A young exhibits company has promised its first museums a robot host, and needs the first ones in front of visitors this season. The product is a standing humanoid service robot with a cartoon face and a screen in its chest. It stays at its post, sees, hears and answers visitors, and shows them pictures. Its face moves as it talks. Its arms wave, point and make drawing strokes with a marker fixed in the hand.

It works indoors at 10 to 30 °C, eight hours a day, behind a barrier with an attendant. Some museums will let visitors come close. The attendant must be able to stop all movement from a few paces away, and then free a trapped hand. Museum staff service it with hand tools and use their own C13 mains cords.

This is a premium exhibit: looks and reliability come before price. The maker has a general model shop for wood, metal, plastics, composites and paint, and regional suppliers for castings, mouldings, sheet work, gears, textiles and electronics.

| Need | Target |
|---|---|
| Volume | 5 a year |
| Height at rest | 1,800 mm |
| Doorway, upright | 800 × 2,000 mm |
| Mass | at most 80 kg |
| Axes | 5 an arm, 2 in the neck, 12 in the face |
| Load in each hand | 0.3 kg |
| Reach, shoulder to marker | at least 600 mm |
| Arm forward / sideways / elbow bend | 100° / 70° / 80° |
| Shoulder speed | at least 50°/s |
| Head turn | ±50° |
| Picture | at least 270 mm diagonal, centred 1,100 to 1,400 mm high |
| Push at the screen, standing free | 100 N |
| Supply | 230 V, 300 W in usual work |
| Electrical safety | IEC 62368-1 |

The designer's answer:

**What a raised arm weighs**

The worst load is a straight arm held level with 0.3 kg at the marker, 712 mm from the shoulder. I estimate 3.7 kg for the upper arm with its drives, centred 140 mm out, 1.1 kg for the forearm at 430 mm and 0.6 kg for the hand at 600 mm. That gives 9.81 × (3.7 × 0.14 + 1.1 × 0.43 + 0.6 × 0.60 + 0.3 × 0.71) = 15 N m at the shoulder. With the elbow bent, forearm, hand and load put about 5 N m on the elbow and on the upper arm's twist.

**A figure that stands still**

The robot stays at its post, so the legs have no joints. Walking legs would add axes that the brief doesn't ask for. A wheeled base would need brakes before it could draw.

Each leg is a 50 × 50 × 2 mm steel tube between welded flanges. With the feet bolted down, a 100 N push at the screen moves it about 1 mm. The stress is highest at the cable hole near the foot: 50 N × 1.195 m over 4.2 cm³ is 14 MPa, or some 43 MPa at the hole's edge, against 235 MPa at yield.

The soles are 20 mm steel, 11.7 kg each, so nearly a third of the 73.5 kg lies at the floor. They run on some 80 mm behind the heels. Soles that end at the heels would put the rear pads' edge only some 150 mm behind the centre of mass, and the robot, then 69 kg, would tip backward at 677 N × 0.15 / 1.265 = 80 N. Both arms swung back, 30° at most, take away another 2 × 15 × sin 30° = 15 N m, which would leave 68 N. With the added 80 mm it takes (677 N × 0.23 − 15) / 1.265 = 111 N, for 4.4 kg more steel, whose own weight isn't counted in that sum. The mains cord and the attendant's lead pass over the soles' rear ends. Each sole also has four M10 threads for a plinth.

Above the legs, a 12 mm aluminium pelvis plate carries two welded hoops of 25 × 25 × 3 mm tube, 144 mm apart. Arms, neck and most of the electrics bolt to these, so the shells carry no arm load.

**Skin for five robots a year**

Injection tools for shells this size can't be paid back at five a year. Hand-laid glass fibre would work, but each shell costs hours of lay-up and trimming. I vacuum-form the large shells in 3 mm ABS. Each leg's shells are the same front and rear, so six forming tools give all 13 formed pieces of a robot. The tools need draft, 3° on the legs. Small covers, hands and face are printed in resin, mostly with 2 mm walls, because their bosses and undercuts then cost no tooling.

**Two shoulder motors in one chest**

The forward swing uses a hollow strain-wave reducer, 100 to 1, rated 24 N m. A plain geared motor with 1° of play would let the marker wander 12 mm.

Motors in line with the reducers don't fit: the two input faces are 241 mm apart and two motors take 240 mm without their shafts. They would also block the bores. So each 90 W motor hangs below on a 1.5 to 1 toothed belt. The belts lean 13° opposite ways, and the motors' 40 mm round tails pass each other with 6 mm between. The motor's 0.22 N m × 150 is 33 N m before losses. I count on 20 N m against the 15 needed.

**Roll, twist, elbow and wrist**

The same packaged motor on a flat reducer would be 147 mm long, too long for the 144 mm shoulder drum. I build modules instead: a frameless motor and a flat 100 to 1 reducer on the two faces of one plate, both centred in its bore. With brake and encoder the roll module is 87 mm long.

- Sideways roll needs 15 N m; its reducer is rated 16.
- Twist needs 5 N m; its smaller reducer is rated 5.4.
- The elbow needs 5 N m and gets the 16 N m size, because the small one would leave under a tenth in hand and the large one shares parts with the roll.
- The wrist carries only an off-centre hand, under 0.5 N m, so a 3 N m planetary gear motor does. Its play matters little at 50 mm radius.

Plates, yokes and cheeks are aluminium, laser-cut and then milled where they locate something. The 10 mm shoulder yoke is 30 mm deep at its neck. Holding the arm forward twists it at 15 N m / (0.267 × 30 × 10²) = 19 MPa, and under 60 MPa at the drive's 43 N m peak, not counting the local rise at a 4 mm hole for a cable tie. Even fourfold, that is about 75 and 215 MPa; 6061-T6 bears about 97 MPa for long life and yields at 276. A thin ball bearing carries the cheek opposite the roll reducer.

**Where the shoulder can nip**

As the arm rises sideways, the drum tilts into a round opening in the chest. A ball-shaped skirt on the upper arm slides out and keeps the gap below closed. Above 60° of roll two nips remain: the drum's cap dips under the rim, and the end of the skirt's 11.5 mm slot passes the tongue that closes it. There the axis slows to 10°/s, and it backs off at 8 N m over the arm's own weight: 8 / 0.0695 = 115 N at the rim. The cap must take on the skirt's ball shape and the tongue must cover the slot up to 80°, so that both nips close and the slow zone can go. The elbow stops at 90° so that its crook keeps room for a finger.

**A face on twelve servos, a neck on two**

The head turns on a 70 mm crossed-roller turntable through 40 and 60 tooth gears. A second servo sways it. At 16° the head's weight asks 2.3 × 9.81 × 0.13 × sin 16° = 0.8 N m against 2 rated; rubber buffers stop it there. Twelve micro servos move eyes, lids, brows and lips, all from a 3 mm aluminium deck.

**Mains up one leg, signals up the other**

A C14 inlet with switch and fuse sits on an earthed steel bracket at the left heel. The mains climbs that leg to a screwed hood over the terminals. Hood, chest and back are V-0 ABS and, with the metal hatch, form the fire enclosure.

Bought supplies give 24 V at 14.6 A for the drives and 12 V for computer, screen, sound and fans. Two relays in series cut all 24 drives. One stop button is on the hatch; the other is on the attendant's lead from the right heel. A yellow button then lifts the four shoulder brakes while it is held. Twist, elbow and wrist need such brakes too, all on this button, and it needs a battery for when the mains is off. The head's closed sway servo can't take one, so springs must balance the head and let the servo's gears hold it where it stops. The added weight means working out the roll and twist reducers again.

Four 5.5 mm cables enter each arm through a 16 mm liner; four in a square need 13.3 mm. One ends at the roll motor. The other three cross the roll in a loop, and the wrist's goes on across the elbow in a coil; loop and coil open and close with their joints.

**Building it and getting back in**

Legs and hoops come first, then the leg shells. The arms are built on the bench on their shoulder plates and bolted on whole. Neck, electrics, torso shells and head follow. The chest is set on the screen's foam gasket and its lugs are bonded in place, which takes up forming error. The hatch, leg shells and upper arm covers come off with screws. A wrist motor takes longer: the forearm comes off at the elbow, then its cover and the hand. The stem's set screw is slackened and the motor's four screws are removed; no bearing is touched.

**Check against the brief**

| Target | Verdict |
|---|---|
| 5 a year | Met: six forming tools, no moulds |
| Height | Met at rest, 1,799 mm; raised brows add about 15 mm |
| Doorway | Met: 684 mm over the forearms, and at most 724 mm over ball-shaped shoulder caps |
| 80 kg | To be weighed: 73.5 kg by estimate, and about 74.5 kg with about 1 kg for brakes and battery |
| Axes | Met: 5, 2 and 12 |
| 0.3 kg a hand | To be tested: on estimated masses the roll needs 15 of its 16 N m and the twist 5 of its 5.4; the added brakes put about 0.8 N m more on the roll, 15.3 + 0.8 = 16.1: missed, so it needs a larger reducer or a lighter arm |
| Reach | Met: 712 mm |
| Arm movement | Met: 120°, 80°, 90° |
| Shoulder speed | Met at 60°/s up to 60° of roll; missed above, 10°/s |
| Head turn | Met: ±60° |
| Picture | Met: 12.1 inch (307 mm), centred at 1,265 mm |
| See, hear, answer | Camera, microphone and two speakers are fitted; speech in a noisy hall is to be tested |
| 100 N push | Met by the sum, 111 N standing free with both arms swung back; before release the first robot is pushed at the screen in that pose to prove it. Bolt it down where visitors can reach it |
| 230 V, 300 W | Voltage met; power to be tested |
| IEC 62368-1 | To be tested |
| Eight hours at 30 °C | To be tested; if all 300 W heated the chest, fans at half flow would let the air warm by 32 K, to 62 °C, where such supplies must usually be derated. Work out the chest's real heat before release, and fit larger fans if it comes near that |
| Stop, then free a hand | All drives are cut, but twist, elbow and wrist then sink slowly and the head leans over onto its buffers: missed for these. The force to free a hand is to be tested, and the release needs mains. The attendant's lead is drawn about 2 m long, which leaves under 1.5 m in front of the feet: short of a few paces, so it must be longer |
| C13 cord, hand tools | Met: C14 inlet; screws for hexagon keys and cross-head drivers |
| Price | Not costed |

Other weak spots: a hanging hand strikes the thigh if the wrist turns far, so the controller must roll the arm out first. The fingers are rigid, so a marker has to be fixed to them, with a clamp that isn't drawn yet. How true a line the arm draws is untested, and has to be measured with that clamp.

Three changes above aren't yet in the model that follows, and each holds up its release:

1. Build a trial shoulder and probe it for gaps through the whole roll.
2. Find room for brakes, springs and battery, fit a larger roll reducer or lighten the arm, and leave a finger's room between elbow and chest. Then rehearse a rescue with the plug out, and see that the head stays where it stopped.
3. Lengthen the attendant's lead, and add the marker's clamp.

design.py (build123d, millimetres) builds the pieces and their assembly, and ends with product, the parts list, where each made piece names the folder of its shop programs. Its other words: bodies: what moves as one, the first standing still; joins: how the copies of a body hold; joints: a tree, each at 0 in the pose drawn; stops: copies that meet at the end of a range; loops: pins that close a linkage; couples: gears, screws, belts and cables; cables: drawn only; order: each copy with the way it comes from, and how far; show: about six seconds of the product at work; yearly: how many are made in a year; spec: the ratings, loads, sizes and flows of such a product; drives: what moves each axis; tools: tool points with their payload. Part 1 of 6:

FILE: design.py
"""Museum humanoid with a cartoon face and a screen in its chest: two arms of five axes, a neck of two, a face of twelve."""
import contextlib
import functools
import math
from collections import namedtuple

from build123d import *

X, Y, Z = Vector(1, 0, 0), Vector(0, 1, 0), Vector(0, 0, 1)
UP = (Align.CENTER, Align.CENTER, Align.MIN)
CLEAR = {2: 2.4, 2.2: 2.6, 2.5: 2.9, 2.9: 3.3, 3: 3.4, 3.5: 4, 4: 4.5, 5: 5.5, 6: 6.6, 8: 9, 10: 11}  # clearance holes
PILOT = {1.7: 1.3, 2.2: 1.7, 2.9: 2.2, 3.5: 2.7}  # for tapping screws in plastic
PITCH = {2: 0.4, 2.5: 0.45, 3: 0.5, 4: 0.7, 5: 0.8, 6: 1, 8: 1.25, 10: 1.5, 12: 1.5}  # M12 is the fine thread of a cable gland
SUNK_HEAD = 2.24  # ISO 10642, times the thread
SKIN = 3
COVER = 2
BOND = 0.18  # glue line on a formed face
RUN_ON = 30  # how far a forming tool runs on past the trimmed edge
LEAD = 0.4  # lead-in chamfer of seats and spigots
SLOT_PLAY = 0.06  # what a slot is wider than its plate
FACING = 1  # milled off each face of a plate that sits in a slot or between two spigots
SLIP = 0.02  # what a spigot is smaller than its bore
TIGHT = 0.005  # what a journal is larger than its bearing: k5

# Legs and feet, about the middle of a leg
LEG_X, LEG_Y = 142, -10
LEG_W, LEG_D, LEG_R, LEG_DRAFT = 186, 246, 24, 3
HIP_Z, KNEE_Z, STRIPE, STRIPE_SUNK, CROTCH_R, CROTCH_BLEND, CROTCH_EDGE = 854, 514, 20, 2, 100, 8, 2
THIGH_NECK = (62, 64)  # where the column leaves the thigh
SOLE_W, SOLE_L, SOLE_Y, SOLE_R, SOLE_EDGE = 196, 448, 10, 32, 7  # it runs on behind the heel, against a push at the screen
CAP_W, CAP_R, TOE_Y, TOE_Z, INSTEP_Z = 166, 12, -199, 92, 170
HEEL_Y, HEEL_Z, INLET_Z, HEEL_SCREW, HEEL_GRIP, HEEL_WALL, TOE_WALL = 146, 100, 60, (55, 137.5), 12, 2.5, 4
SHIELD = [(0, 430), (13, 438), (31, 464), (48, 513), (54, 551), (46, 570), (24, 578), (0, 580)]  # half its outline: x, z
SHIELD_T, KNEE_DISC, KNEE_DISC_H, KNEE_DISC_Z = 10, 150, 9, 534
PAD, SOLE_PLATE, SOLE_T = (30, 5), (176, 428, 22), 20
SOLE_Z = PAD[1] + SOLE_T + BOND + SKIN
SOLE_WINDOW, ANKLE_NOTCH, ANCHORS, PADS = (146, 302, -39), (60, 80), (58, 122, (0, -30)), (68, 198)
INLET_Y, INLET_BRACKET, INLET_BRACKET_W, INLET_FOOT_SCREW, INLET_EARTH_X, INLET_WINDOW = 143, (19, 62), 90, (39, 131), -28.5, 54
COLUMN, COLUMN_WALL, FLANGE, FLANGE_T, FLANGE_BOLTS, LOOM_HOLE = 50, 2, (76, 112), 8, (26, 43), 36
KNEE_LIP, KNEE_WALL, KNEE_SCREW_X, KNEE_SCREW_Z, COLUMN_ENTRY = 24, 4, 12, KNEE_Z + 38, 20
RAIL_W, RAIL_T, RAIL_Z, SEAM_SCREW_Y, SHIN_SCREWS, THIGH_SCREWS = 30, 6, (32, 900), 9, (55, 200, 345, 490), (635, 735)  # behind the legs' side seams
ANKLE_BRACKET, ANKLE_FOOT_SCREW, ANKLE_SCREWS = (24, 48), (16, 8), (45, 65)
SOCKET_WINDOW, LEAD_CLIP_X = (72, 54), 17
RIVET_NUT_HOLE, GLAND, GLANDS = 6, 12, [(LEG_X, LEG_Y), (-LEG_X, LEG_Y - 14), (-LEG_X, LEG_Y + 14)]

# Torso. Rows: z, half width at the parting, y of the front
EAVES_Z, COLLAR_Z, RISER_Z, WAIST_Z, WAIST_ARC, WAIST_DRAFT = 1396, 1437, 1445, 986, 950, 2
CHEST = [(960, 192.5, -191), (1003, 202, -194), (1046, 211.5, -196), (1089, 221, -198), (1132, 230.5, -199), (1175, 240, -199), (1218, 245, -198), (1261, 246, -197), (1304, 246, -195), (1347, 246, -193), (EAVES_Z, 246, -190)]
CHEST_BOW, CHEST_CORNER, CHEST_EDGE, CHEST_DRAFT, CHEST_FALL = 950, 18, 6, 2, 2
BACK_Y, BACK_CORNER, BACK_FALL = 130.6, 40, 9
NECK_RISER, SHOULDER_HOLE, COLUMN_SLEEVE = 62, 69.5, 66  # rims of the openings
SCREEN_W, SCREEN_H, SCREEN_Z, SCREEN_Y, SCREEN_LIP = 256, 192, 1265, -168, 2
BEVEL = (1, 0.58, 0.55)  # run of the screen's surround for each millimetre of depth: sides, top, bottom
BEZEL, BEZEL_Y = [(0, 1390), (154, 1372), (165, 1148), (0, 1128)], -185  # its raised rim: half the outline, x and z, at that y
BEZEL_R, BEZEL_H, BEZEL_EDGE, BEZEL_TOP = 27, 2.5, 3.5, 1384.5
PORT_X, PORT_Z, PORT_D, PORT_RING, PORT_HOLE, PORT_Y = -198, 1321, 41, 52, 46, -169
STRIP_W, STRIP_H, STRIP_Z, STRIP_Y, STRIP_T, STRIP_END, STRIP_POST_X = 346, 67, 1086, -203, 5, 12, 140
TONGUE_W, TONGUE_Z, PANEL_T, MIC_Z, MIC_D = 106, 1141, 3, 1018, 10
BELLY = [(810, 131, -152), (850, 149, -167), (890, 167, -178), (930, 182, -185), (970, 193, -189), (1010, 199, -191)]
BELLY_Z, BELLY_ARC, BELLY_BACK = 821, 380, -68
SEAT = [(884, 165, -104), (924, 180, -118), (964, 192, -125), (1010, 199, -127)]
FLARE = [(53, 990), (63, 938), (84, 895), (113, 866), (141, 850)]
GRILLE = [((66, 959), (160, 979)), ((71, 944), (156, 962)), ((77, 930), (152, 945)), ((83, 915), (148, 929)), ((90, 900), (143, 912))]
GRILLE_W = 5

# Frame and what it carries
PELVIS_Z, PELVIS_T, PELVIS_X = 1030, 12, 182
TUBE, TUBE_WALL, HOOP_X, HOOP_Y, HOOP_TOP = 25, 3, 146, 72, 1362
DECK = PELVIS_Z + PELVIS_T
FRAME_Y, POST_X = HOOP_Y + TUBE / 2, HOOP_X - TUBE / 2
HEAD_WAY = 11.5  # an M6 head passes the inner wall of a tube, and bears on the outer
RAIL_BOLT_X, SHOULDER_BOLTS, PANEL_SCREWS = 60, (1175, 1320), (1072, 1335)
SHEET, STANDOFF, SPACER = 3, 40, 5
HOOP_BUSH, PANEL_HOLE = 10, 5  # the panels' holes are wide enough for a welded frame
PANEL_Y = FRAME_Y + SHEET
LUG, LUG_SCREW, LUG_ROWS, LUG_FLOAT, INSERT = (22, 30, 30), 13, (1089, 1362), 1.5, (5, 8)  # a lug floats so far each way in its slot; heat-set inserts M4
SCREEN_STANDOFF, GASKET = 35, (8, 8)  # width and thickness of the foam between screen and chest
VESA = 75  # VESA MIS-D 75, M4
Supply = namedtuple("Supply", "long wide holes thread depth")  # depth is as far as its maker lets a screw enter
ARM_SUPPLY, LOGIC_SUPPLY, FACE_SUPPLY = Supply(215, 115, (75, 25), 4, 4), Supply(129, 97, (52.5, 38.5), 3, 2), Supply(99, 82, (37, 31), 3, 2)
SUPPLY_H, SUPPLY_PITCH, LOGIC_AT, FACE_AT = 30, 9.5, (-33, 1165), (73, 1166)
COMPUTER, COMPUTER_Z, AMPLIFIER, AMPLIFIER_AT = (170, 72, 50), 1083, (56, 40, 20), (83, 1290)
FUSE_BOX, FUSE_BOX_AT = (56, 40, 20), (0, 1265)
CASE_EAR = 6  # from a cased unit's end to its screw
DRIVE, DRIVE_PITCH, DRIVE_ROWS = (60, 44, 18), 50, (1105, 1211)
DRIVE_LEADS_D, DRIVE_LEADS_Z = 20, sum(DRIVE_ROWS) / 2
STOP_BOARD, STOP_BOARD_AT, STOP_OUTPUTS, RELEASE_PLUG, BOARD_EDGE, BOARD_T = (110, 70), (-65, 1290), (16.5, 28, 39.5), (-22, 21), 4, 1.6
FRONT_WINDOW, REAR_WINDOW = (56, 90, -88, 1280), (112, 70, 62, 1293)
TERMINAL_AT, TERMINAL_EARS, EARTH_AT, HATCH_EARTH_Z = (152, 26), 12, (166, -76), 1205
MAINS_HOOD, MAINS_HOOD_WALL, MAINS_HOOD_POSTS, MAINS_OUT_Y, POWER_OUT_Y = (83, 182, 57), 2.4, [(130, -44), (130, 48)], 28, -10  # over the mains joints: x from and to, and half its width
CAMERA, LENS, CAMERA_Y, BRACKET_T, CAMERA_SCREWS = 44, (30, 26), -115, 2, (12, 1278)
SPEAKER_AT, SPEAKER_Y, SPEAKER_TURN, SPEAKER_PITCH, LEAD_AT = (113, 937), -160, 12, 42, (60, -110)
BAFFLE_T, BAFFLE_HOLE, SPEAKER_RING, CHAMBER_MARGIN, BELLY_WALL = 4, 46, (51.4, 1.2), 4, 2.5  # the ring is the recess for a speaker's card gasket
HATCH, HATCH_T, HATCH_Z, HATCH_WINDOW, HATCH_SCREWS, BATTEN = (250, 260), 2, 1215, (216, 230), (117, 105), (14, 6)
FAN, FAN_PITCH, FAN_AT, STOP_AT, RESET_AT, RELEASE_AT = 60, 50, (55, 1150), (48, 1290), (96, 1290), (96, 1260)

# Arms, as the left one hangs
SHOULDER_Z, ELBOW_Z, WRIST_Z = 1290, 1020, 778
ROLL_X, ARM_X = 286, 292
DRUM_D, DRUM_X0, DRUM_X1, DRUM_EDGE, DOME_D, DOME_H = 144, 249, 324, 11, 118, 8
UPPER_W, UPPER_D, UPPER_Z, UPPER_R, UPPER_CHAMFER = 61, 85, 1077, 6, (11, 20)
ELBOW_D, ELBOW_W, ELBOW_GAP, ELBOW_EDGE, ELBOW_DOME, TAB_W = 106, 72, 2, 5, (76, 6), 50
FORE_TOP, FORE_CAP, FORE_TOP_D, FORE_D, FORE_END_D = 963, 15, 82, 100, 82
# Palm: z, x from and to, y from and to. Fingers and thumb: x, y, z, radius
PALM = [(-3, -21, 21, -27, 27), (-25, -22, 23, -29, 27), (-48, -25, 28, -36, 30), (-72, -28, 33, -43, 35), (-96, -27, 37, -47, 40), (-120, -17, 38, -47, 43), (-144, 2, 38, -45, 44), (-164, 11, 34, -41, 41)]
FINGERS = [[(21, -30, -128, 12), (22, -32, -165, 12), (14, -32, -197, 11), (0, -31, -224, 10), (-13, -30, -241, 8.5)],
           [(23, -10, -128, 12), (24, -10.5, -168, 12), (16, -10.5, -201, 11.3), (2, -10, -228, 10.3), (-11, -10, -243, 9)],
           [(22, 10, -128, 12), (23, 10.5, -166, 11.6), (15, 10.5, -196, 11), (2, 10, -221, 10), (-10, 10, -236, 8.5)],
           [(20, 28, -126, 11), (21, 30, -158, 10.6), (15, 30, -182, 10), (5, 29, -202, 9), (-4, 28, -214, 8)]]
THUMB = [(-4, -18, -62, 15), (-13, -35, -98, 19), (-22, -47, -130, 15), (-29, -53, -154, 12.5), (-36, -56, -173, 11)]
CUFF_NOTCH, CROSS_BOLT_Z = (24, 30), -19
CUFF_FLATS, CUFF_BORE_L, CUFF_SOLID, CUFF_DRAINS = 22, 44, 47, (5, 14)

# Arm drives
Module = namedtuple("Module", "d pcd nose long output out_pcd out_thread pilot stator gap winding rotor")
LARGE, SMALL = Module(62, 56, 44, 27, 42, 32, 4, 16, 50, 35, 4, 26), Module(55, 49, 34, 25, 37, 30, 3, 10, 40, 25.5, 3.6, 17)
# Along a module, from the face on which the reducer sits; the motor lies below it
PLATE, NOSE_Z, FLOOR_Z, STACK_Z, STACK, ROTOR_L, LID_Z, HOUSING_Z, CAP_Z, BOSS_Z = 8, -1.2, -9.5, -14.5, 8, 12, -27, -28.5, -30.5, -31.5
ROTOR_BEARING, NEAR_BEARING_Z, FAR_BEARING_Z, SHAFT_END, SHAFT_FLAT = (8, 16, 5), -7, -30.5, 6, 2.3
IDLER, IDLER_Z, SPIGOT_Z = (40, 52, 7), -33, -41  # 6808
BRAKE, BRAKE_PCD, ENCODER, ENCODER_PCD, LEAD_HOLE = (39, 14), 32, (22, 5), 28, 5
BRAKE_PILOT, ENCODER_PILOT, SHAFT_STUB = (26, 1), (18, 0.8), 2  # the spigots that centre them, and the shaft's end under the encoder's magnet
WAVE_Z, SHAFT_TIP, WAVE_WEB, END_SCREW = 0.2, 8.5, 2, 2.5  # a screw in the shaft's tip draws the wave generator onto a shoulder
SHOULDER_T, SHOULDER_FOOT = 10, 1150
UNIT_X = HOOP_X + SHOULDER_T
GUARD_R, GUARD_TOP, GUARD_PLAY, GUARD_SLOT, GUARD_STEP, GUARD_SLOT_END = 76, 38, 0.75, 25, 46, 40  # the slot is this wide down to the step, and ends so many degrees from plumb
GUARD_LUG, GUARD_SCREW_X, GUARD_SCREW_Z, DRUM_NOTCH = (12, 3), (272, 282), 1253, 40
GUARD_TONGUE, GUARD_TONGUE_W, GUARD_TONGUE_SCREWS = (39, -27), 32, [(244, 1244), (258, 1249.5)]  # from and to, in degrees inward from plumb
UNIT_BODY, UNIT_PCD, UNIT_FLANGE, UNIT_OUT, UNIT_OUT_PCD, UNIT_IN, UNIT_IN_PCD = 64, 74, 7, 20, 40, -35.5, 25.5
BELT_PITCH, BELT_TEETH, BELT_CENTRES, BELT_LEAN, BELT_W, PULLEY_W = 3, (30, 45), 102.5, 13, 9, 12
MOTOR, MOTOR_L, MOTOR_HOLES, MOTOR_PLATE_T, MOTOR_POSTS = 42, 120, 15.5, 4, (26, 16)
HUB_X, HUB_T, HUB_R, HUB_HOLE, LINER = UNIT_X + UNIT_OUT, 10, 28, 26, (18, 16, 84)
YOKE_T, YOKE_SLOT, YOKE_BOLTS, YOKE_FOOT, YOKE_TOP, YOKE_R, ROLL_SEAT = 10, 3, (38, 56), 1227, 1272, 34, -3
CHEEK_Y, CHEEK_R, CHEEK_W, CHEEK_SLOT, CHEEK_SCREW_X, DRUM_SCREWS, SLEEVE_SCREWS = 30, 31, 50, 2, 12, 25, (1150, 1200)
YOKE_NECK, YOKE_HEEL, YOKE_TIE, PLUG_X, PLUG_Z, SADDLE_Z, COVER_TONGUE = 1257, 216, (222, 1243), (280, 306), 1214.5, 1234, (1162, 1210)
TWIST_Z, TWIST_FLANGE, ELBOW_NECK, ELBOW_X, CUP_SCREW_R = 1125, 40, 36, 290, 42
TWIST_LUG, TWIST_GRIP, NECK_SCREW_Y, NECK_DOWEL_Y, DOWEL, ARM_FLOOR_HOLE = 16, 4.5, 6.5, 13.5, (4, 10, 4), 56  # the dowels: diameter, length, and how far they stand out of the plate
LINK_T, LINK_W, LINK_END_W, LINK_SCREW_Y = 6, 44, 28, 7
LINK_X = ELBOW_X + LARGE.long
WRIST_TOP, WRIST_L, WRIST_D, WRIST_RIM, WRIST_BEARING, STEM_L, STEM_COLLAR, SET_SCREW_Z = 813, 30, 56, (78, 8), (12, 21, 5), 75, 18, -15.5
GEAR_MOTOR_PCD, KEY_WAY, KEY_ANGLE = 28, (7, 4), 165  # the way to the stem's set screw, in the housing and in the cover
TIE_Z, WRIST_SADDLE, FORE_SLOT = 1060, (12, 945), 12

# Head
COLLAR_D, COLLAR_TOP_D, COLLAR_H, NECK_D, SWAY_Z = 146, 127, 27, 107, 1510
BOWL_Y, BOWL_R, BOWL_Z, CHIN_Z, RIM_Z, FACE, FACE_DRAFT, FACE_EDGE = -25, 140, 1646, 1487, 1636, 104, 2.5, 14
EYE_X, EYE_Y, EYE_Z, EYE_D, IRIS_D, PUPIL_D = 87, -66, 1681, 95, 41, 18
LID_D, LID_WALL, LID_EDGE, LID_SPAN = 104, 3, 19, 120
NOSE_D, NOSE_Y, NOSE_HIGH = 53, -122, 1663
EAR = [(131, 1696), (149, 1704), (174, 1693), (190, 1660), (175, 1619), (138, 1600), (125, 1622), (123, 1665)]
EAR_SWEEP, EAR_T, EAR_FOOT = 10, 6, (18, 33)
MOUTH_Z, LIP_Y = 1595, -132
# Lips: x, height, depth
UPPER_LIP = [(0, 14, 12), (9, 15.5, 12), (19, 17.5, 12), (31, 15.5, 11), (43, 11.5, 9.5), (53, 8.5, 8), (60, 6, 6.5), (65, 3, 4)]
LOWER_LIP = [(0, 29, 15), (10, 28, 15), (21, 24, 14), (32, 19, 12.5), (43, 14, 10), (53, 9.5, 8), (60, 6.5, 6.5), (65, 3, 4)]
# About the middle of an eye
STALK_W, STALK_D, STALK_Y, STALK_TOP = 61, 36, 73, 59
HOOD_Y, HOOD_Z0, HOOD_Z1, BROW_Z = 15, 63, 107, 98
# Brow: x outward, lower edge, upper edge, depth
BROW = [(-58, 84, 89, 4), (-53, 82, 95, 10), (-41, 85, 105, 14), (-22, 88, 114, 18), (0, 89, 118, 19), (22, 86, 113, 18), (41, 79, 100, 13), (54, 71, 85, 8), (61, 69, 74, 4)]

# Neck and face drives
NECK_PLATE_X, NECK_PLATE_T = 105, 8
NECK_Z = HOOP_TOP + NECK_PLATE_T
TURNTABLE, TURNTABLE_IN, TURNTABLE_OUT = (20, 70, 12), 28, 57
GEAR_MODULE, PINION_TEETH, WHEEL_TEETH, BACKLASH, GEAR_Z, NECK_BORE, NECK_WAY = 1, 40, 60, 0.08, 1353, 14, 11.5
NECK_CENTRES = GEAR_MODULE * (PINION_TEETH + WHEEL_TEETH) / 2
BUS_W, BUS_T, BUS_NOSE, BUS_TAIL, BUS_HORN, BUS_PCD, BUS_ROWS, BUS_FACE_Y, BUS_SIDE_Y = 40, 41, 11.5, 49.5, (28, 4), 22, (22, 44), 16, 8.5
POST_D, POST_TOP, POST_GRIP, POST_SCREWS, NECK_CHEEK_T = 50, 1432, 23, (1393, 1422), 5
SLEEVE_Z, SLEEVE_TOP, SLEEVE_HOLE, SLEEVE_PCD, NECK_HOLE = 1430, 1528, 76, 88, 121
TURNTABLE_RELIEF, SWAY, BUFFER = 47, 16, (12, 15)
DECK_Z, DECK_R, DECK_FRONT, BRACKET_W, BRACKET_SCREWS = 1612, 131, -123, 32, (9, 11)
BOWL_LUGS, BOWL_LUG_R = (-23, 50, 130, 203), 122
MICRO_W, MICRO_BODY, MICRO_EARS, MICRO_EAR_T, HORN_Z, HORN_HOLES, HORN = 12.2, (-16.7, 6.1), (-19.2, 8.6), 2.5, 15.5, 7, (20, 6)
LEAD_NOTCH, LEAD_SHIFT = (0.7, 4), 0.4  # with these, and its play, a micro servo passes its seat with 1.3 for its lead
SERVO_WALL, TILT_X, EYE_SPLIT, EYE_SLOT, PIN = 7, 3, 20, (12, 19), 3
EYE_LIP, EYE_SCREW_X, PIVOT_SLEEVE = 4, 35, (6, 3)
YOKE_RING, LID_HUB_X, LEVER_R, LEVER_ANGLE, LEVER_X, ROD_T, STUB = (54, 58), 53.2, 34, 132, 43.5, 2, 4.4
LIFT_Z, LIFT_X, BROW_POCKET, STALK_FEET, STALK_FOOT_T = 84, 10, 11, [(-20, 97), (20, 97), (-36, 60)], 5
LIP_PIVOT_Y, LIP_PIVOTS, LIP_STEMS, LIP_STEM, LIP_SOCKET_Y, LIP_ARM, MOUTH_HOLE = -62, (1598, 1560), (1598.5, 1589), (20, 4), (-114, -86), (10, 8), (22, 39, 1588)
LIP_SCREWS, STEM_SCREWS, NOSE_STEM = [(-26, -80), (-26, -56)], [(-5.5, -90), (5.5, -90)], (12, -114)
SERVO_BOARD, SERVO_BOARD_Y, HEADER_PITCH, HEADER_Y, DECK_LEADS = (84, 46), 58, 5.08, 14, (12, 34)
BOARD_LID, BOARD_LID_SCREW_X, EAR_NOTCH = (108, 54), 49, (121, 9)

POSE = {"pitch": (3, 1), "elbow": (8, 1), "wrist": (18, -12), "turn": 7}


def sin(angle):
    return math.sin(math.radians(angle))


def cos(angle):
    return math.cos(math.radians(angle))


def tan(angle):
    return math.tan(math.radians(angle))


def circle_of(d, count, start=0, about=(0, 0)):
    """Points on a bolt circle."""
    return [(about[0] + d / 2 * cos(start + 360 * k / count), about[1] + d / 2 * sin(start + 360 * k / count)) for k in range(count)]


def corners(u, v, about=(0, 0), turn=0):
    return [(about[0] + a * u * cos(turn) - b * v * sin(turn), about[1] + a * u * sin(turn) + b * v * cos(turn)) for a in (-1, 1) for b in (-1, 1)]


def mirrored(half):
    """A whole outline from its right half."""
    return half + [(-u, v) for u, v in reversed(half) if u]


def between(rows, at, column):
    """A column of a table of rows, read at a value of its first column."""
    a, b = next((a, b) for a, b in zip(rows, rows[1:]) if at <= b[0])
    return a[column] + (b[column] - a[column]) * (at - a[0]) / (b[0] - a[0])


def at_x(x, points):
    return [(x, y, z) for y, z in points]


def at_y(y, points):
    return [(x, y, z) for x, z in points]


def at_z(z, points):
    return [(x, y, z) for x, y in points]


def facing(point, way, across=None):
    """A place whose z runs along way."""
    way = Vector(way)
    return Plane(point, x_dir=across or (Y if abs(way.X) > 0.99 else X - way * way.X), z_dir=way).location


def front(y):
    """A sketch plane across the robot at y: x to the right, z up, facing the viewer."""
    return Plane.XZ.offset(-y)


def side(x):
    """A sketch plane along the robot at x, with y and z."""
    return Plane.YZ.offset(x)


def slab(x0, x1, y0, y1, z0, z1):
    return Solid.make_box(abs(x1 - x0), abs(y1 - y0), abs(z1 - z0), Plane((min(x0, x1), min(y0, y1), min(z0, z1))))


def rod(d, start, way, length):
    return Solid.make_cylinder(d / 2, length, Plane(facing(start, way)))


def drill(points, way, d, depth):
    add([rod(d, p, way, depth) for p in points], mode=Mode.SUBTRACT)


def tap(points, way, size, depth, blind=False):
    """Tapped holes; a blind one is drilled three pitches deeper."""
    drill(points, way, size, depth)
    if blind:
        drill(points, way, size - PITCH[size], depth + 3 * PITCH[size])


def sink(points, way, size, depth):
    """Clearance holes, countersunk for ISO 10642 heads that lie flush."""
    drill(points, way, CLEAR[size], depth)
    add([Solid.make_cone(SUNK_HEAD * size / 2, 0, SUNK_HEAD * size / 2, Plane(facing(p, way))) for p in points], mode=Mode.SUBTRACT)


def boss(points, way, d, high):
    add([rod(d, p, way, high) for p in points])


def seat(point, way, d, depth):
    """A fitted bore with its lead-in."""
    drill([point], way, d, depth)
    add(Solid.make_cone(d / 2 + LEAD, d / 2, LEAD, Plane(facing(point, way))), mode=Mode.SUBTRACT)


def bar(a, b, wide):
    """A round-ended bar from a to b, in the sketch that is open."""
    with Locations(((a[0] + b[0]) / 2, (a[1] + b[1]) / 2)):
        SlotCenterToCenter(math.dist(a, b), wide, rotation=math.degrees(math.atan2(b[1] - a[1], b[0] - a[0])))


def near(items, points):
    """Those of the vertices or edges that lie nearest to the points."""
    return [min(items, key=lambda item: (item.center() - Vector(p)).length) for p in points]


def chamfered(profile):
    """The corners (diameter, z) of a turned outline; a third number chamfers its corner."""
    out = []
    for k, (d, z, *edge) in enumerate(profile):
        for other in (profile[k - 1], profile[(k + 1) % len(profile)]) if edge else ():
            run = math.hypot((other[0] - d) / 2, other[1] - z)
            out.append((d + (other[0] - d) * edge[0] / run, z + (other[1] - z) * edge[0] / run))
        out += [] if edge else [(d, z)]
    return out


def lathe(profile):
    """The section that is revolved about z."""
    with BuildSketch(Plane.XZ) as section:
        Polygon(*[(d / 2, z) for d, z in chamfered(profile)], align=None)
    return section.sketch


def ring(inner, outer, z0, z1):
    return lathe([(inner, z0), (outer, z0), (outer, z1), (inner, z1)])


def dome(d, high):
    """A spherical cap that stands on z = 0."""
    with BuildPart() as part:
        with BuildSketch(Plane.XZ):
            with BuildLine():
                RadiusArc((0, high), (d / 2, 0), (d * d / 4 + high * high) / (2 * high))
                Polyline((d / 2, 0), (0, 0), (0, high))
            make_face()
        revolve(axis=Axis.Z)
    return part.part


def oval(wide, high):
    """An ellipse that always starts on its x, so that a loft through several doesn't twist."""
    return Face(Wire([Edge.make_spline([(wide / 2 * cos(a), high / 2 * sin(a)) for a in range(0, 360, 30)], periodic=True, parameters=list(range(13)))]))


def ball(d, way=Z):
    """A ball about the origin, with its poles along way."""
    return facing((0, 0, 0), way) * Solid.make_sphere(d / 2)


# ---------------------------------------------------------------- Feet and legs
# Each *_form(inset) is the solid that a shell wraps: inset 0 its outside, inset SKIN the forming tool.

def leg_section(inset):
    """The front half of a leg, about its own middle, and on past the parting."""
    w, d = LEG_W / 2 - inset, LEG_D / 2 - inset
    with BuildSketch() as section:
        Polygon(*mirrored([(w - d * tan(LEG_DRAFT), -d), (w + RUN_ON * tan(LEG_DRAFT), RUN_ON)]), align=None)
        fillet(section.vertices().group_by(Axis.Y)[0], LEG_R - inset)
    return section.sketch


@functools.cache
def shin_form(inset):
    with BuildPart() as form:
        extrude(Pos(0, 0, SOLE_Z - RUN_ON) * leg_section(inset), amount=KNEE_Z - SOLE_Z + RUN_ON * 2, dir=Z)
    return form.part


def riser(half, deep, inset, z0, z1):
    """The front half of an upright sleeve round a column."""
    with BuildPart() as part:
        with BuildSketch(Plane.XY.offset(z0)) as section:
            Polygon(*mirrored([(half - inset, inset - deep), (half - inset + (deep + RUN_ON) * tan(LEG_DRAFT), RUN_ON)]), align=None)
            fillet(section.vertices().group_by(Axis.Y)[0], 9 - inset)
        extrude(amount=z1 - z0)
    return part.part


@functools.cache
def thigh_form(inset, neck=True):
    """The hip is rounded about the hip's axis, between the leg's drafted walls."""
    w, d, top = LEG_W / 2 - inset, LEG_D / 2 - inset, HIP_Z + LEG_D / 2
    with BuildPart() as form:
        with BuildSketch(side(-LEG_W)):
            with BuildLine():
                Polyline((0, HIP_Z + d), (RUN_ON, HIP_Z + d), (RUN_ON, KNEE_Z - RUN_ON), (-d, KNEE_Z - RUN_ON), (-d, HIP_Z))
                RadiusArc((-d, HIP_Z), (0, HIP_Z + d), d)
            make_face()
        extrude(amount=2 * LEG_W)
        with BuildSketch():
            Polygon(*mirrored([(w - LEG_D * tan(LEG_DRAFT), -LEG_D), (w + LEG_D * tan(LEG_DRAFT), LEG_D)]), align=None)
        extrude(amount=2 * top, mode=Mode.INTERSECT)
        fillet([e for e in form.edges() if abs(e.center().X) > w / 2 and e.center().Y < RUN_ON - 1 and e.center().Z > KNEE_Z], LEG_R - inset)
        if neck:
            add(riser(THIGH_NECK[0] / 2, THIGH_NECK[1] / 2, inset, HIP_Z, top + RUN_ON))
    return form.part


def ankle_notch():
    """Behind the toe or heel cap: the way of the leads into the leg."""
    with BuildSketch() as notch:
        RectangleRounded(ANKLE_NOTCH[0], 2 * ANKLE_NOTCH[1], 6)
    return notch.sketch


def wall_way(s, t=-1):
    """Into a leg's side wall: s gives the side, t is -1 for the front half."""
    return Vector(-s * cos(LEG_DRAFT), -t * sin(LEG_DRAFT))


def seam_screws(rows, s, t=-1, out=0):
    """Beside the seam, on the outside of that wall, or out beyond it."""
    return [Vector(s * (LEG_W / 2 - SEAM_SCREW_Y * tan(LEG_DRAFT)), t * SEAM_SCREW_Y, z) - wall_way(s, t) * out for z in rows]


def make_shin_shell():
    with BuildPart() as shell:
        add(shin_form(0))
        add(shin_form(SKIN), mode=Mode.SUBTRACT)
        add(slab(-LEG_W, LEG_W, -LEG_D, -BOND, SOLE_Z + 2 * BOND, KNEE_Z - STRIPE / 2), mode=Mode.INTERSECT)
        extrude(front(-LEG_D / 4) * ankle_notch(), amount=LEG_D, mode=Mode.SUBTRACT)
        for s in (-1, 1):
            sink(seam_screws(SHIN_SCREWS, s), wall_way(s), 3, SKIN + 1)
    return shell.part


def make_thigh_shell():
    with BuildPart() as shell:
        add(thigh_form(0))
        add(slab(-LEG_W, LEG_W, -LEG_D, -BOND, KNEE_Z + STRIPE / 2, HIP_Z + LEG_D / 2 + 1), mode=Mode.INTERSECT)
        add(thigh_form(SKIN), mode=Mode.SUBTRACT)
        for s in (-1, 1):
            sink(seam_screws(THIGH_SCREWS, s), wall_way(s), 3, SKIN + 1)
            drill(seam_screws([KNEE_DISC_Z], s), wall_way(s), CLEAR[3], SKIN + 1)
    return shell.part


RAIL_X = LEG_W / 2 - SKIN - RAIL_T  # its back
RAIL_SECTION = [(RAIL_X, -RAIL_W / 2), *[(RAIL_X + RAIL_T - abs(y) * tan(LEG_DRAFT), y) for y in (-RAIL_W / 2, 0, RAIL_W / 2)], (RAIL_X, RAIL_W / 2)]
ANKLE_HOLES, ANKLE_FOOT_HOLES = [(0, z) for z in ANKLE_SCREWS], [(RAIL_X - ANKLE_FOOT_SCREW[0], s * ANKLE_FOOT_SCREW[1]) for s in (-1, 1)]


def make_seam_rail():
    """It backs a side seam from ankle to hip, bevelled to the shells' draft; the front and the rear shells are screwed to it."""
    with BuildPart() as rail:
        with BuildSketch(Plane.XY.offset(RAIL_Z[0])):
            Polygon(*RAIL_SECTION, align=None)
        extrude(amount=RAIL_Z[1] - RAIL_Z[0])
        for t in (-1, 1):
            tap(seam_screws((*SHIN_SCREWS, KNEE_DISC_Z, *THIGH_SCREWS), 1, t), wall_way(1, t), 3, SKIN + RAIL_T)
        tap(at_x(RAIL_X, ANKLE_HOLES), X, 4, RAIL_T)
    return rail.part


def make_ankle_bracket():
    """It stands a rail on the sole plate."""
    with BuildPart() as bracket:
        extrude(Plane((RAIL_X, 0, SOLE_TOP), x_dir=-X, z_dir=Y) * angle_section(SHEET, *ANKLE_BRACKET), amount=RAIL_W / 2, both=True)
        drill(at_x(RAIL_X, ANKLE_HOLES), -X, CLEAR[4], SHEET)
        drill(at_z(SOLE_TOP, ANKLE_FOOT_HOLES), Z, PANEL_HOLE, SHEET)
    return bracket.part


KNEE_SCREWS = [(x, KNEE_SCREW_Z) for x in (-KNEE_SCREW_X, KNEE_SCREW_X)]
SADDLE_T = 4


def make_knee_band():
    """Half of the ring that shows between shin and thigh. Its lips back the shells, its notches locate the rails, and its saddle is screwed to rivet nuts in the column."""
    lip, post = SKIN + BOND, -COLUMN / 2
    with BuildPart() as band:
        extrude(Pos(0, 0, KNEE_Z) * leg_section(STRIPE_SUNK), amount=STRIPE / 2 - BOND, both=True)
        extrude(Pos(0, 0, KNEE_Z) * leg_section(lip), amount=KNEE_LIP, both=True)
        extrude(Pos(0, 0, KNEE_Z) * leg_section(lip + KNEE_WALL), amount=KNEE_LIP, both=True, mode=Mode.SUBTRACT)
        add(slab(-LEG_W, LEG_W, -BOND, LEG_D, 0, HIP_Z), mode=Mode.SUBTRACT)
        add(slab(-20, 20, SKIN - LEG_D / 2, post, KNEE_Z - COVER, KNEE_Z + COVER))
        add(slab(-20, 20, post - SADDLE_T, post, KNEE_Z - KNEE_LIP, KNEE_SCREW_Z + 8))
        add(slab(-1.5, 1.5, lip + 1 - LEG_D / 2, post, KNEE_Z - KNEE_LIP, KNEE_Z + KNEE_LIP))
        for s in (-1, 1):
            add(slab(s * (COLUMN / 2 + BOND), s * (RAIL_X + 1), -RAIL_W, -BOND, KNEE_Z - KNEE_WALL, KNEE_Z + KNEE_WALL))
            add(slab(s * (RAIL_X - BOND), s * LEG_W, -RAIL_W / 2 - BOND, 0, 0, HIP_Z), mode=Mode.SUBTRACT)
        drill(at_y(post, KNEE_SCREWS), -Y, CLEAR[4] + 0.5, SADDLE_T)
        drill(at_y(post, KNEE_SCREWS), -Y, RIVET_NUT_HEAD + 0.7, RIVET_NUT_HT)
    return band.part


def make_knee_shield():
    """Its edge is rounded over by outlines that shrink toward the front."""
    wide, low, high = 2 * max(x for x, z in SHIELD), SHIELD[0][1], SHIELD[-1][1]
    with BuildPart() as shield:
        for angle in range(0, 81, 20):
            less, middle = 2 * SHIELD_T * (1 - cos(angle)), (low + high) / 2
            with BuildSketch(front(-LEG_D / 2 - BOND - SHIELD_T * sin(angle))):
                with BuildLine():
                    Spline([(x * (1 - less / wide), middle + (z - middle) * (1 - less / (high - low))) for x, z in mirrored(SHIELD)], periodic=True)
                make_face()
        loft()
    return shield.part


DISC_SCREW = KNEE_DISC_H - 1  # from the leg's wall to the heads of a disc's screws


def make_knee_disc():
    """A low dome; its back takes the ridge of the leg's parting, and its two screws pass the thigh's shells into the rail."""
    x, rim = LEG_W / 2 + BOND, 3
    with BuildPart() as disc:
        boss([(x + rim, 0, KNEE_DISC_Z)], -X, KNEE_DISC, 12)
        add(facing((x + rim, 0, KNEE_DISC_Z), X) * dome(KNEE_DISC, KNEE_DISC_H - rim))
        with BuildSketch():
            Polygon((0, -LEG_D), (x - LEG_D * tan(LEG_DRAFT), -LEG_D), (x, 0), (x - LEG_D * tan(LEG_DRAFT), LEG_D), (0, LEG_D), align=None)
        extrude(amount=HIP_Z, mode=Mode.SUBTRACT)
        for t in (-1, 1):
            head = seam_screws([KNEE_DISC_Z], 1, t, DISC_SCREW)
            sink(head, wall_way(1, t), 3, KNEE_DISC_H)
            drill(head, -wall_way(1, t), SUNK_HEAD * 3, rim)
    return disc.part


CROTCH_GAP = LEG_X - LEG_W / 2


@functools.cache
def crotch_form(inset):
    """The barrel between the thighs, about the hips' axis. Each end flares into its thigh, square to the front half of that drafted wall."""
    r, blend, edge = CROTCH_R - inset, CROTCH_BLEND, CROTCH_EDGE - inset  # the blend ends in a lip, not in a feather edge
    with BuildSketch(Plane.XZ) as flare:
        with BuildLine():
            Polyline((r - 2, -blend - edge), (0, -blend - edge), (0, 2 * blend), (r + blend, 2 * blend), (r + blend, -edge))
            RadiusArc((r + blend, -edge), (r - 2, -blend - edge), -1.2 * blend)
        make_face()
    with BuildPart() as form:
        boss([(-CROTCH_GAP - 2 * blend, 0, HIP_Z)], X, 2 * r, 2 * CROTCH_GAP + 4 * blend)
        for s in (-1, 1):
            add(facing((s * CROTCH_GAP, 0, HIP_Z), Vector(s * cos(LEG_DRAFT), sin(LEG_DRAFT)), Z) * revolve(flare.sketch, Axis.Z, mode=Mode.PRIVATE))
    return form.part


def make_crotch_cover():
    with BuildPart() as cover:
        add(crotch_form(0))
        add(slab(-LEG_X, LEG_X, -BOND, LEG_D, 0, 2 * HIP_Z), mode=Mode.SUBTRACT)
        add([Pos(x, 0, 0) * thigh_form(-BOND, False) for x in (-LEG_X, LEG_X)], mode=Mode.SUBTRACT)
        drill([(3 - CROTCH_GAP, 0, HIP_Z)], X, 2 * (CROTCH_R - COVER), 2 * CROTCH_GAP - 6)
        drill([(-LEG_X, 0, HIP_Z)], X, 2 * (CROTCH_R - 18), 2 * LEG_X)
    return cover.part


@functools.cache
def sole_form(inset):
    with BuildPart() as form:
        for z in (-RUN_ON / 2, SOLE_Z - inset):
            less = inset + z * tan(LEG_DRAFT)
            with BuildSketch(Plane((0, SOLE_Y, z))):
                RectangleRounded(SOLE_W - 2 * less, SOLE_L - 2 * less, SOLE_R - less)
        loft(ruled=True)
        fillet(form.edges().group_by(Axis.Z)[-1], SOLE_EDGE - inset)
    return form.part


def sole_window():
    """The column stands in it, and the ankle brackets in its two bays."""
    with BuildSketch() as window:
        with Locations((0, SOLE_WINDOW[2])):
            RectangleRounded(*SOLE_WINDOW[:2], 14)
        RectangleRounded(2 * RAIL_X + 4, RAIL_W + 8, 4)
    return window.sketch


def bracket_window():
    """The foot of the inlet's or the socket's bracket stands in it, on the sole plate."""
    with BuildSketch() as window:
        with Locations((0, INLET_Y - INLET_BRACKET[0] / 2)):
            RectangleRounded(INLET_BRACKET_W + 8, INLET_BRACKET[0] + 2, 4)
    return window.sketch


HEEL_HOLES = [(s * HEEL_SCREW[0], HEEL_SCREW[1]) for s in (-1, 1)]
INLET_FOOT_HOLES, INLET_EARTH = [(s * INLET_FOOT_SCREW[0], INLET_FOOT_SCREW[1]) for s in (-1, 1)], (INLET_EARTH_X, INLET_FOOT_SCREW[1])
SOLE_TOP = PAD[1] + SOLE_T


def make_sole_cover():
    with BuildPart() as cover:
        add(sole_form(0))
        split(bisect_by=Plane.XY.offset(2))
        add(sole_form(SKIN), mode=Mode.SUBTRACT)
        for opening in (sole_window(), bracket_window()):
            extrude(opening, amount=2 * SOLE_Z, mode=Mode.SUBTRACT)
        drill(at_z(SOLE_Z, HEEL_HOLES), -Z, CLEAR[5], SKIN)
    return cover.part


def foot_cap(outline, wall, screws=()):
    """A hollow cap on the sole, against the shin. outline(inset) gives its front and its top, as y and z."""
    with BuildPart() as cap:
        for inset, mode in ((0, Mode.ADD), (wall, Mode.SUBTRACT)):
            with BuildPart(mode=mode) as lump:
                with BuildSketch(side(0)):
                    edge = outline(inset)
                    Polygon((edge[0][0], 0), *edge, (-LEG_D / 4, edge[-1][1]), (-LEG_D / 4, 0), align=None)
                extrude(amount=CAP_W / 2 - inset, both=True)
                fillet([e for e in lump.edges() if e.center().Z > 1 and e.center().Y < -LEG_D / 4 - 1], CAP_R - inset)
                if inset and screws:
                    drill(at_z(0, screws), Z, 13, HEEL_Z)
        add(slab(-LEG_W, LEG_W, -SOLE_L, 0, -1, SOLE_Z), mode=Mode.SUBTRACT)
        add(shin_form(-BOND), mode=Mode.SUBTRACT)
        if screws:
            drill(at_z(0, screws), Z, CLEAR[4], HEEL_Z)
            drill(at_z(SOLE_Z + HEEL_GRIP, screws), Z, 7.8, HEEL_Z)
    return cap.part


def make_toe_cap():
    return foot_cap(lambda inset: [(TOE_Y + inset, TOE_Z - inset * 0.4), (-LEG_D / 2 + inset * 0.4, INSTEP_Z - inset)], TOE_WALL)


def heel_cap():
    """It is built facing the viewer, like the toe cap, and comes off with two screws."""
    return foot_cap(lambda inset: [(inset - HEEL_Y, HEEL_Z - inset)], HEEL_WALL, [(x, -y) for x, y in HEEL_HOLES])


INLET_CUT, INLET_SCREWS = (47.5, 27.5), [(0, INLET_Z - 20), (0, INLET_Z + 20)]  # IEC 60320 C14 inlet with switch and fuse
SOCKET_D = 16  # GX16


def inlet_opening():
    with BuildSketch(front(INLET_Y)) as opening:
        with Locations((0, INLET_Z)):
            RectangleRounded(*INLET_CUT, 2)
    return opening.sketch


def heel_bracket():
    with BuildPart() as bracket:
        extrude(Plane((0, INLET_Y, SOLE_TOP), x_dir=-Y, z_dir=-X) * angle_section(SHEET, *INLET_BRACKET), amount=INLET_BRACKET_W / 2, both=True)
        drill(at_z(SOLE_TOP, INLET_FOOT_HOLES), Z, CLEAR[4], SHEET)
    return bracket.part


def make_inlet_bracket():
    """Earthed steel carries the mains inlet, and takes a foot on its connector down to the sole plate."""
    with BuildPart() as bracket:
        add(heel_bracket())
        extrude(inlet_opening(), amount=SHEET, mode=Mode.SUBTRACT)
        tap(at_y(INLET_Y, INLET_SCREWS), -Y, 3, SHEET)
        drill(at_z(SOLE_TOP, [INLET_EARTH]), Z, CLEAR[4], SHEET)
    return bracket.part


def make_socket_bracket():
    """It carries the socket of the attendant's lead, and the clip that takes a pull on that lead."""
    with BuildPart() as bracket:
        add(heel_bracket())
        drill([(0, INLET_Y, INLET_Z)], -Y, SOCKET_D + 0.5, SHEET)
        tap([(LEAD_CLIP_X + P_CLIP_HX, INLET_Y, INLET_Z)], -Y, 5, SHEET)
    return bracket.part


def open_heel(wide, high):
    """Its window stands clear of all that the bracket behind it carries."""
    with BuildPart() as heel:
        add(heel_cap())
        with BuildSketch(front(-HEEL_Y)):
            with Locations((0, INLET_Z)):
                RectangleRounded(wide, high, 3)
        extrude(amount=-10, mode=Mode.SUBTRACT)
    return heel.part


def make_mains_heel():
    return open_heel(INLET_WINDOW, INLET_WINDOW)


def make_signal_heel():
    return open_heel(*SOCKET_WINDOW)


def make_sole_plate():
    with BuildPart() as plate:
        with BuildSketch(Plane((0, SOLE_Y, PAD[1]))):
            RectangleRounded(*SOLE_PLATE)
        extrude(amount=SOLE_T)
        tap(at_z(SOLE_TOP, corners(*FLANGE_BOLTS)), -Z, 8, SOLE_T)
        tap(at_z(SOLE_TOP, HEEL_HOLES), -Z, 4, 7, True)
        tap(at_z(SOLE_TOP, INLET_FOOT_HOLES + [INLET_EARTH] + mirrored(ANKLE_FOOT_HOLES)), -Z, 4, 10, True)
        tap(at_z(SOLE_TOP, corners(*ANCHORS)), -Z, 10, SOLE_T)  # for M10 bolts from under a plinth, where visitors can lean on it
    return plate.part


COLUMN_Z = (SOLE_TOP + FLANGE_T, PELVIS_Z - FLANGE_T)


def make_leg_column():
    with BuildPart() as column:
        with BuildSketch(Plane.XY.offset(COLUMN_Z[0])):
            RectangleRounded(COLUMN, COLUMN, 2 * COLUMN_WALL)
            RectangleRounded(COLUMN - 2 * COLUMN_WALL, COLUMN - 2 * COLUMN_WALL, COLUMN_WALL, mode=Mode.SUBTRACT)
        extrude(amount=COLUMN_Z[1] - COLUMN_Z[0])
        drill(at_y(-COLUMN / 2, KNEE_SCREWS), Y, RIVET_NUT_HOLE, COLUMN)
        drill([(0, COLUMN / 2, INLET_Z + 10)], -Y, COLUMN_ENTRY, COLUMN_WALL)
    return column.part


def make_column_flange():
    with BuildPart() as flange:
        with BuildSketch():
            RectangleRounded(*FLANGE, 8)
            Circle(LOOM_HOLE / 2, mode=Mode.SUBTRACT)
        extrude(amount=FLANGE_T)
        drill(at_z(0, corners(*FLANGE_BOLTS)), Z, CLEAR[8], FLANGE_T)
    return flange.part


# ---------------------------------------------------------------- Torso shells and their trim

def torso_section(plane, half, y, sag, corner):
    """Half the torso in plan: a bowed face at y between two sides that lean in from the parting."""
    edge, past = half + (y + sag) * tan(CHEST_DRAFT), half + RUN_ON * tan(CHEST_DRAFT)
    with BuildSketch(plane) as section:
        with BuildLine():
            Polyline((edge, y + sag), (past, RUN_ON), (-past, RUN_ON), (-edge, y + sag))
            if sag:
                ThreePointArc((-edge, y + sag), (0, y), (edge, y + sag))
            else:
                Line((-edge, y), (edge, y))
        make_face()
        fillet(section.vertices().group_by(Axis.Y)[0], corner)
    return section.sketch


def waist(inset):
    """All that lies above the waist seam, which dips in the middle."""
    r, lean = WAIST_ARC - inset, tan(WAIST_DRAFT)
    return Solid.make_cone(r - 20 * lean, r + 340 * lean, 360, Plane((0, CHEST[0][2] - 20, WAIST_Z + WAIST_ARC), x_dir=Z, z_dir=Y))


def sag_of(half):
    return (half - 5) ** 2 / (2 * CHEST_BOW)


def lean_of(rows, k, column):
    """How much thicker a wall measures level, where the rows slope."""
    a, b = rows[max(k - 1, 0)], rows[min(k + 1, len(rows) - 1)]
    return math.hypot(1, (b[column] - a[column]) / (b[0] - a[0]))


@functools.cache
def torso_body(inset, chest):
    """The chest, or the back turned to face the viewer, before its openings."""
    fall, rows = CHEST_FALL if chest else BACK_FALL, []
    sloped = lambda z, angle: Plane((0, 0, z), x_dir=X, z_dir=(0, -sin(angle), cos(angle)))
    for k, (z, half, y) in enumerate(CHEST):
        eaves = k == len(CHEST) - 1
        y = (y if chest else -BACK_Y) / (cos(fall) if eaves else 1)
        half -= inset * lean_of(CHEST, k, 1)
        rows.append(torso_section(sloped(z - inset * 0.75, fall) if eaves else Plane.XY.offset(z), half, y + inset, sag_of(half) * chest, (CHEST_CORNER if chest else BACK_CORNER) - inset))
    crown = NECK_RISER + 4 - (0 if chest else inset * 0.4)
    with BuildPart() as form:
        loft(rows)
        loft([rows[-1], torso_section(sloped(COLLAR_Z - 1 - inset * 1.06, CHEST_FALL), NECK_RISER + 4, -crown, 1 * chest, NECK_RISER - 8)], ruled=True)
        eaves = [e @ 0.5 for e in rows[-1].edges() if e.center().Y < RUN_ON - 5]
        fillet([min(form.edges(), key=lambda e: (e @ 0.5 - p).length) for p in eaves], CHEST_EDGE - inset)
        add(waist(inset), mode=Mode.INTERSECT)
        floor = form.faces().filter_by(GeomType.CONE).sort_by(SortBy.AREA)[-1]
        fillet([e for e in floor.edges() if e.center().Y < RUN_ON - 5], CHEST_EDGE - inset)
    return form.part


def screen_recess(inset):
    """The bevelled well in which the screen lies. Where it runs out into the bowed chest, its edge bows too."""
    deep = 40
    with BuildPart() as well:
        for k in (0, 1):
            run = [(k * deep - inset) * s + inset * math.hypot(1, s) + SCREEN_LIP for s in BEVEL]
            with BuildSketch(front(SCREEN_Y + inset - k * deep)):
                with Locations((0, SCREEN_Z + (run[1] - run[2]) / 2)):
                    RectangleRounded(SCREEN_W + 2 * run[0], SCREEN_H + run[1] + run[2], 6 + 0.42 * inset + k * 26)
        loft(ruled=True)
    return well.part


def screen_bezel(inset):
    """The raised rim round the well follows the chest; its flank slopes at 45 degrees."""
    top, upper, lower, bottom = BEZEL
    with BuildSketch() as outline:
        with BuildLine():
            for (x, z), middle in ((upper, top), (lower, bottom)):
                ThreePointArc((x, z), middle, (-x, z))
            for s in (-1, 1):
                Line((s * upper[0], upper[1]), (s * lower[0], lower[1]))
        make_face()
        fillet(outline.vertices(), BEZEL_R)
    with BuildPart() as bezel:
        loft([front(BEZEL_Y + run) * offset(outline.sketch, run - inset * math.sqrt(2), mode=Mode.PRIVATE) for run in (15, -19)], ruled=True)
        split(bisect_by=Plane.XY.offset(BEZEL_TOP - inset), keep=Keep.BOTTOM)
        add(Pos(0, -BEZEL_H, 0) * torso_body(inset, True), mode=Mode.INTERSECT)
    return bezel.part

@functools.cache
def torso_form(inset, chest):
    with BuildPart() as form:
        add(torso_body(inset, chest))
        if chest:
            add(screen_bezel(inset))
            add(screen_recess(inset), mode=Mode.SUBTRACT)
            fillet(form.edges(Select.NEW), BEZEL_EDGE - inset)
        boss([(0, 0, EAVES_Z)], Z, 2 * (NECK_RISER - inset), COLLAR_Z - EAVES_Z + RUN_ON)
        boss([(-ROLL_X, 0, SHOULDER_Z)], X, 2 * (SHOULDER_HOLE + SKIN - inset), 2 * ROLL_X)
        for x in (-LEG_X, LEG_X):
            add(Pos(x, 0, 0) * riser(COLUMN_SLEEVE / 2, COLUMN_SLEEVE / 2 - (LEG_Y if chest else -LEG_Y), inset, WAIST_Z - RUN_ON, WAIST_Z + 2 * RUN_ON))
    return form.part


def torso_shell(chest):
    with BuildPart() as shell:
        add(torso_form(0, chest))
        add(slab(1.5 - DRUM_X0, DRUM_X0 - 1.5, -300, -BOND, WAIST_Z - 7.4, RISER_Z), mode=Mode.INTERSECT)
        add(torso_form(SKIN, chest), mode=Mode.SUBTRACT)
    return shell.part


def window(wide, high, z):
    with BuildSketch() as opening:
        with Locations((0, z)):
            RectangleRounded(wide, high, 4)
    return opening.sketch


SPEAKER_LEADS = [(s * LEAD_AT[0], LEAD_AT[1]) for s in (-1, 1)]


def make_chest_shell():
    with BuildPart() as shell:
        add(torso_shell(True))
        extrude(front(SCREEN_Y - 1) * window(SCREEN_W, SCREEN_H, SCREEN_Z), amount=-10, mode=Mode.SUBTRACT)
        drill([(PORT_X, -210, PORT_Z)], Y, PORT_HOLE, 55)
        drill([(0, -210, MIC_Z)], Y, MIC_D + 2, 30)
        drill(at_z(WAIST_Z - 10, SPEAKER_LEADS), Z, 10, 25)
    return shell.part


def make_screen_gasket():
    """Self-adhesive foam round the picture, drawn at its free thickness: the chest squeezes it by a third, and never touches the screen."""
    inner = (SCREEN_W + 2, SCREEN_H + 2)
    with BuildPart() as gasket:
        with BuildSketch():
            RectangleRounded(*[size + 2 * GASKET[0] for size in inner], 4 + GASKET[0])
            RectangleRounded(*inner, 4, mode=Mode.SUBTRACT)
        extrude(amount=GASKET[1])
    return gasket.part


PANEL_HOLES = [(s * POST_X, z) for s in (-1, 1) for z in PANEL_SCREWS]
HATCH_HOLES = corners(*HATCH_SCREWS, (0, HATCH_Z))


def make_back_shell():
    with BuildPart() as shell:
        add(torso_shell(False))
        extrude(front(-BACK_Y - 1) * window(*HATCH_WINDOW, HATCH_Z), amount=-10, mode=Mode.SUBTRACT)
        drill(at_y(-BACK_Y - 1, PANEL_HOLES + HATCH_HOLES), Y, PANEL_HOLE, 10)
    return shell.part


def make_shell_lug():
    """It is screwed to the front panel first, and the chest's side wall, which lies at x = 0, is bonded to it in place."""
    wide, deep, high = LUG
    with BuildPart() as lug:
        with BuildSketch():
            Polygon((-wide, 0), (-wide, -deep), (-deep * tan(CHEST_DRAFT), -deep), (0, 0), align=None)
        extrude(amount=high / 2, both=True)
        drill([(-LUG_SCREW, 0, 0)], -Y, INSERT[0], INSERT[1] + 3)
    return lug.part


def lug_place(z, s):
    """Where a lug lies on the wall: s is 1 on the robot's left."""
    slope = math.degrees(math.atan2(between(CHEST, z + 5, 1) - between(CHEST, z - 5, 1), 10))
    x = between(CHEST, z, 1) - (SKIN + BOND) / cos(slope) - PANEL_Y * tan(CHEST_DRAFT)
    return Pos(s * x, -PANEL_Y, z) * Rot(0, slope if s > 0 else 180 - slope, 0)


LUG_HOLES = [(p.X, p.Z) for p in ((lug_place(z, s) * Pos(-LUG_SCREW, 0, 0)).position for z in LUG_ROWS for s in (-1, 1))]


def make_hatch_batten():
    with BuildPart() as batten:
        with BuildSketch(front(0)):
            RectangleRounded(BATTEN[0], 2 * HATCH_SCREWS[1] + 16, 3)
        extrude(amount=BATTEN[1])
        tap([(0, 0, s * HATCH_SCREWS[1]) for s in (-1, 1)], -Y, 4, BATTEN[1])
    return batten.part


FANS = [(s * FAN_AT[0], FAN_AT[1]) for s in (-1, 1)]
STOP_D, RESET_D = 22, 16


def make_hatch():
    with BuildPart() as hatch:
        with BuildSketch(front(BACK_Y + BOND)):
            with Locations((0, HATCH_Z)):
                RectangleRounded(*HATCH, 10)
            for at, d in ((STOP_AT, STOP_D + 0.3), (RESET_AT, RESET_D + 0.3), (RELEASE_AT, RESET_D + 0.3)):
                with Locations(at):
                    Circle(d / 2, mode=Mode.SUBTRACT)
            for x, z in FANS:
                for row in range(-3, 4):
                    with Locations((x, z + row * 7.5)):
                        SlotOverall(round(2 * math.sqrt((FAN / 2 - 2) ** 2 - (row * 7.5) ** 2)), 4.5, mode=Mode.SUBTRACT)
            with Locations(*[(x, z) for x in (-80, -30) for z in range(1260, 1321, 10)]):
                SlotOverall(40, 4.5, mode=Mode.SUBTRACT)
        extrude(amount=HATCH_T, dir=Y)
        drill(at_y(BACK_Y, HATCH_HOLES + [(0, HATCH_EARTH_Z)]), Y, CLEAR[4], 5)
        drill(at_y(BACK_Y, [p for at in FANS for p in corners(FAN_PITCH / 2, FAN_PITCH / 2, at)]), Y, 5.2, 5)
    return hatch.part


@functools.cache
def belly_form(inset):
    with BuildPart() as form:
        loft([torso_section(Plane.XY.offset(z), half - inset * lean_of(BELLY, k, 1), y + inset * lean_of(BELLY, k, 2), sag_of(half), CHEST_CORNER - inset) for k, (z, half, y) in enumerate(BELLY)])
    return form.part


def belly_arc(inset):
    """All that lies above the belly's lower edge."""
    return rod(2 * (BELLY_ARC - inset), (0, -250, BELLY_Z + BELLY_ARC), Y, 300)


SPEAKER_HOLES = corners(SPEAKER_PITCH / 2, SPEAKER_PITCH / 2, SPEAKER_AT, SPEAKER_TURN)


def grille_outline(margin):
    """Round the ends of all five slots."""
    with BuildSketch(front(SPEAKER_Y)) as outline:
        Polygon(*GRILLE[-1], *reversed(GRILLE[0]), align=None)
        offset(amount=margin)
    return outline.sketch


@functools.cache
def make_left_belly_cheek():
    """A rim runs round the whole grille, and the baffle closes it: the cone's back has no way to the slots."""
    rim = Pos(0, -BAFFLE_T - BOND, 0)
    with BuildPart() as room:
        add(belly_form(BELLY_WALL))
        add(belly_arc(BELLY_WALL), mode=Mode.INTERSECT)
        add(waist(-BELLY_WALL - BOND), mode=Mode.SUBTRACT)
        extrude(rim * (grille_outline(CHAMBER_MARGIN + BELLY_WALL) - grille_outline(CHAMBER_MARGIN)), amount=40, dir=-Y, mode=Mode.SUBTRACT)
    with BuildPart() as cheek:
        add(belly_form(0))
        add(belly_arc(0), mode=Mode.INTERSECT)
        add(waist(-BOND), mode=Mode.SUBTRACT)
        add(slab(BOND, 250, -250, BELLY_BACK, 0, DECK), mode=Mode.INTERSECT)
        add(room.part, mode=Mode.SUBTRACT)
        add(Pos(LEG_X, LEG_Y, 0) * thigh_form(-0.8, False), mode=Mode.SUBTRACT)
        add(Pos(0, LEG_Y, 0) * crotch_form(-0.8), mode=Mode.SUBTRACT)
        with BuildSketch(front(SPEAKER_Y)):
            for a, b in GRILLE:
                bar(a, b, GRILLE_W)
        extrude(amount=40, mode=Mode.SUBTRACT)
        drill([(*LEAD_AT, WAIST_Z - 15)], Z, 10, 25)
    return cheek.part


def make_right_belly_cheek():
    with BuildPart() as cheek:
        add(mirror(make_left_belly_cheek(), Plane.YZ, mode=Mode.PRIVATE))
    return cheek.part


@functools.cache
def make_left_speaker_baffle():
    """It is bonded all round on the cheek's rim, and is black, so that the slots look dark."""
    with BuildPart() as baffle:
        extrude(grille_outline(CHAMBER_MARGIN + BELLY_WALL), amount=BAFFLE_T)
        add(belly_form(BELLY_WALL + BOND), mode=Mode.INTERSECT)
        boss(at_y(SPEAKER_Y, SPEAKER_HOLES), -Y, 6.6, 2 * BAFFLE_T)
        drill(at_y(SPEAKER_Y, [SPEAKER_AT]), -Y, BAFFLE_HOLE, BAFFLE_T)
        drill(at_y(SPEAKER_Y, [SPEAKER_AT]), -Y, *SPEAKER_RING)
        drill(at_y(SPEAKER_Y, SPEAKER_HOLES), -Y, PILOT[2.9], 6.5)
    return baffle.part


def make_right_speaker_baffle():
    with BuildPart() as baffle:
        add(mirror(make_left_speaker_baffle(), Plane.YZ, mode=Mode.PRIVATE))
    return baffle.part
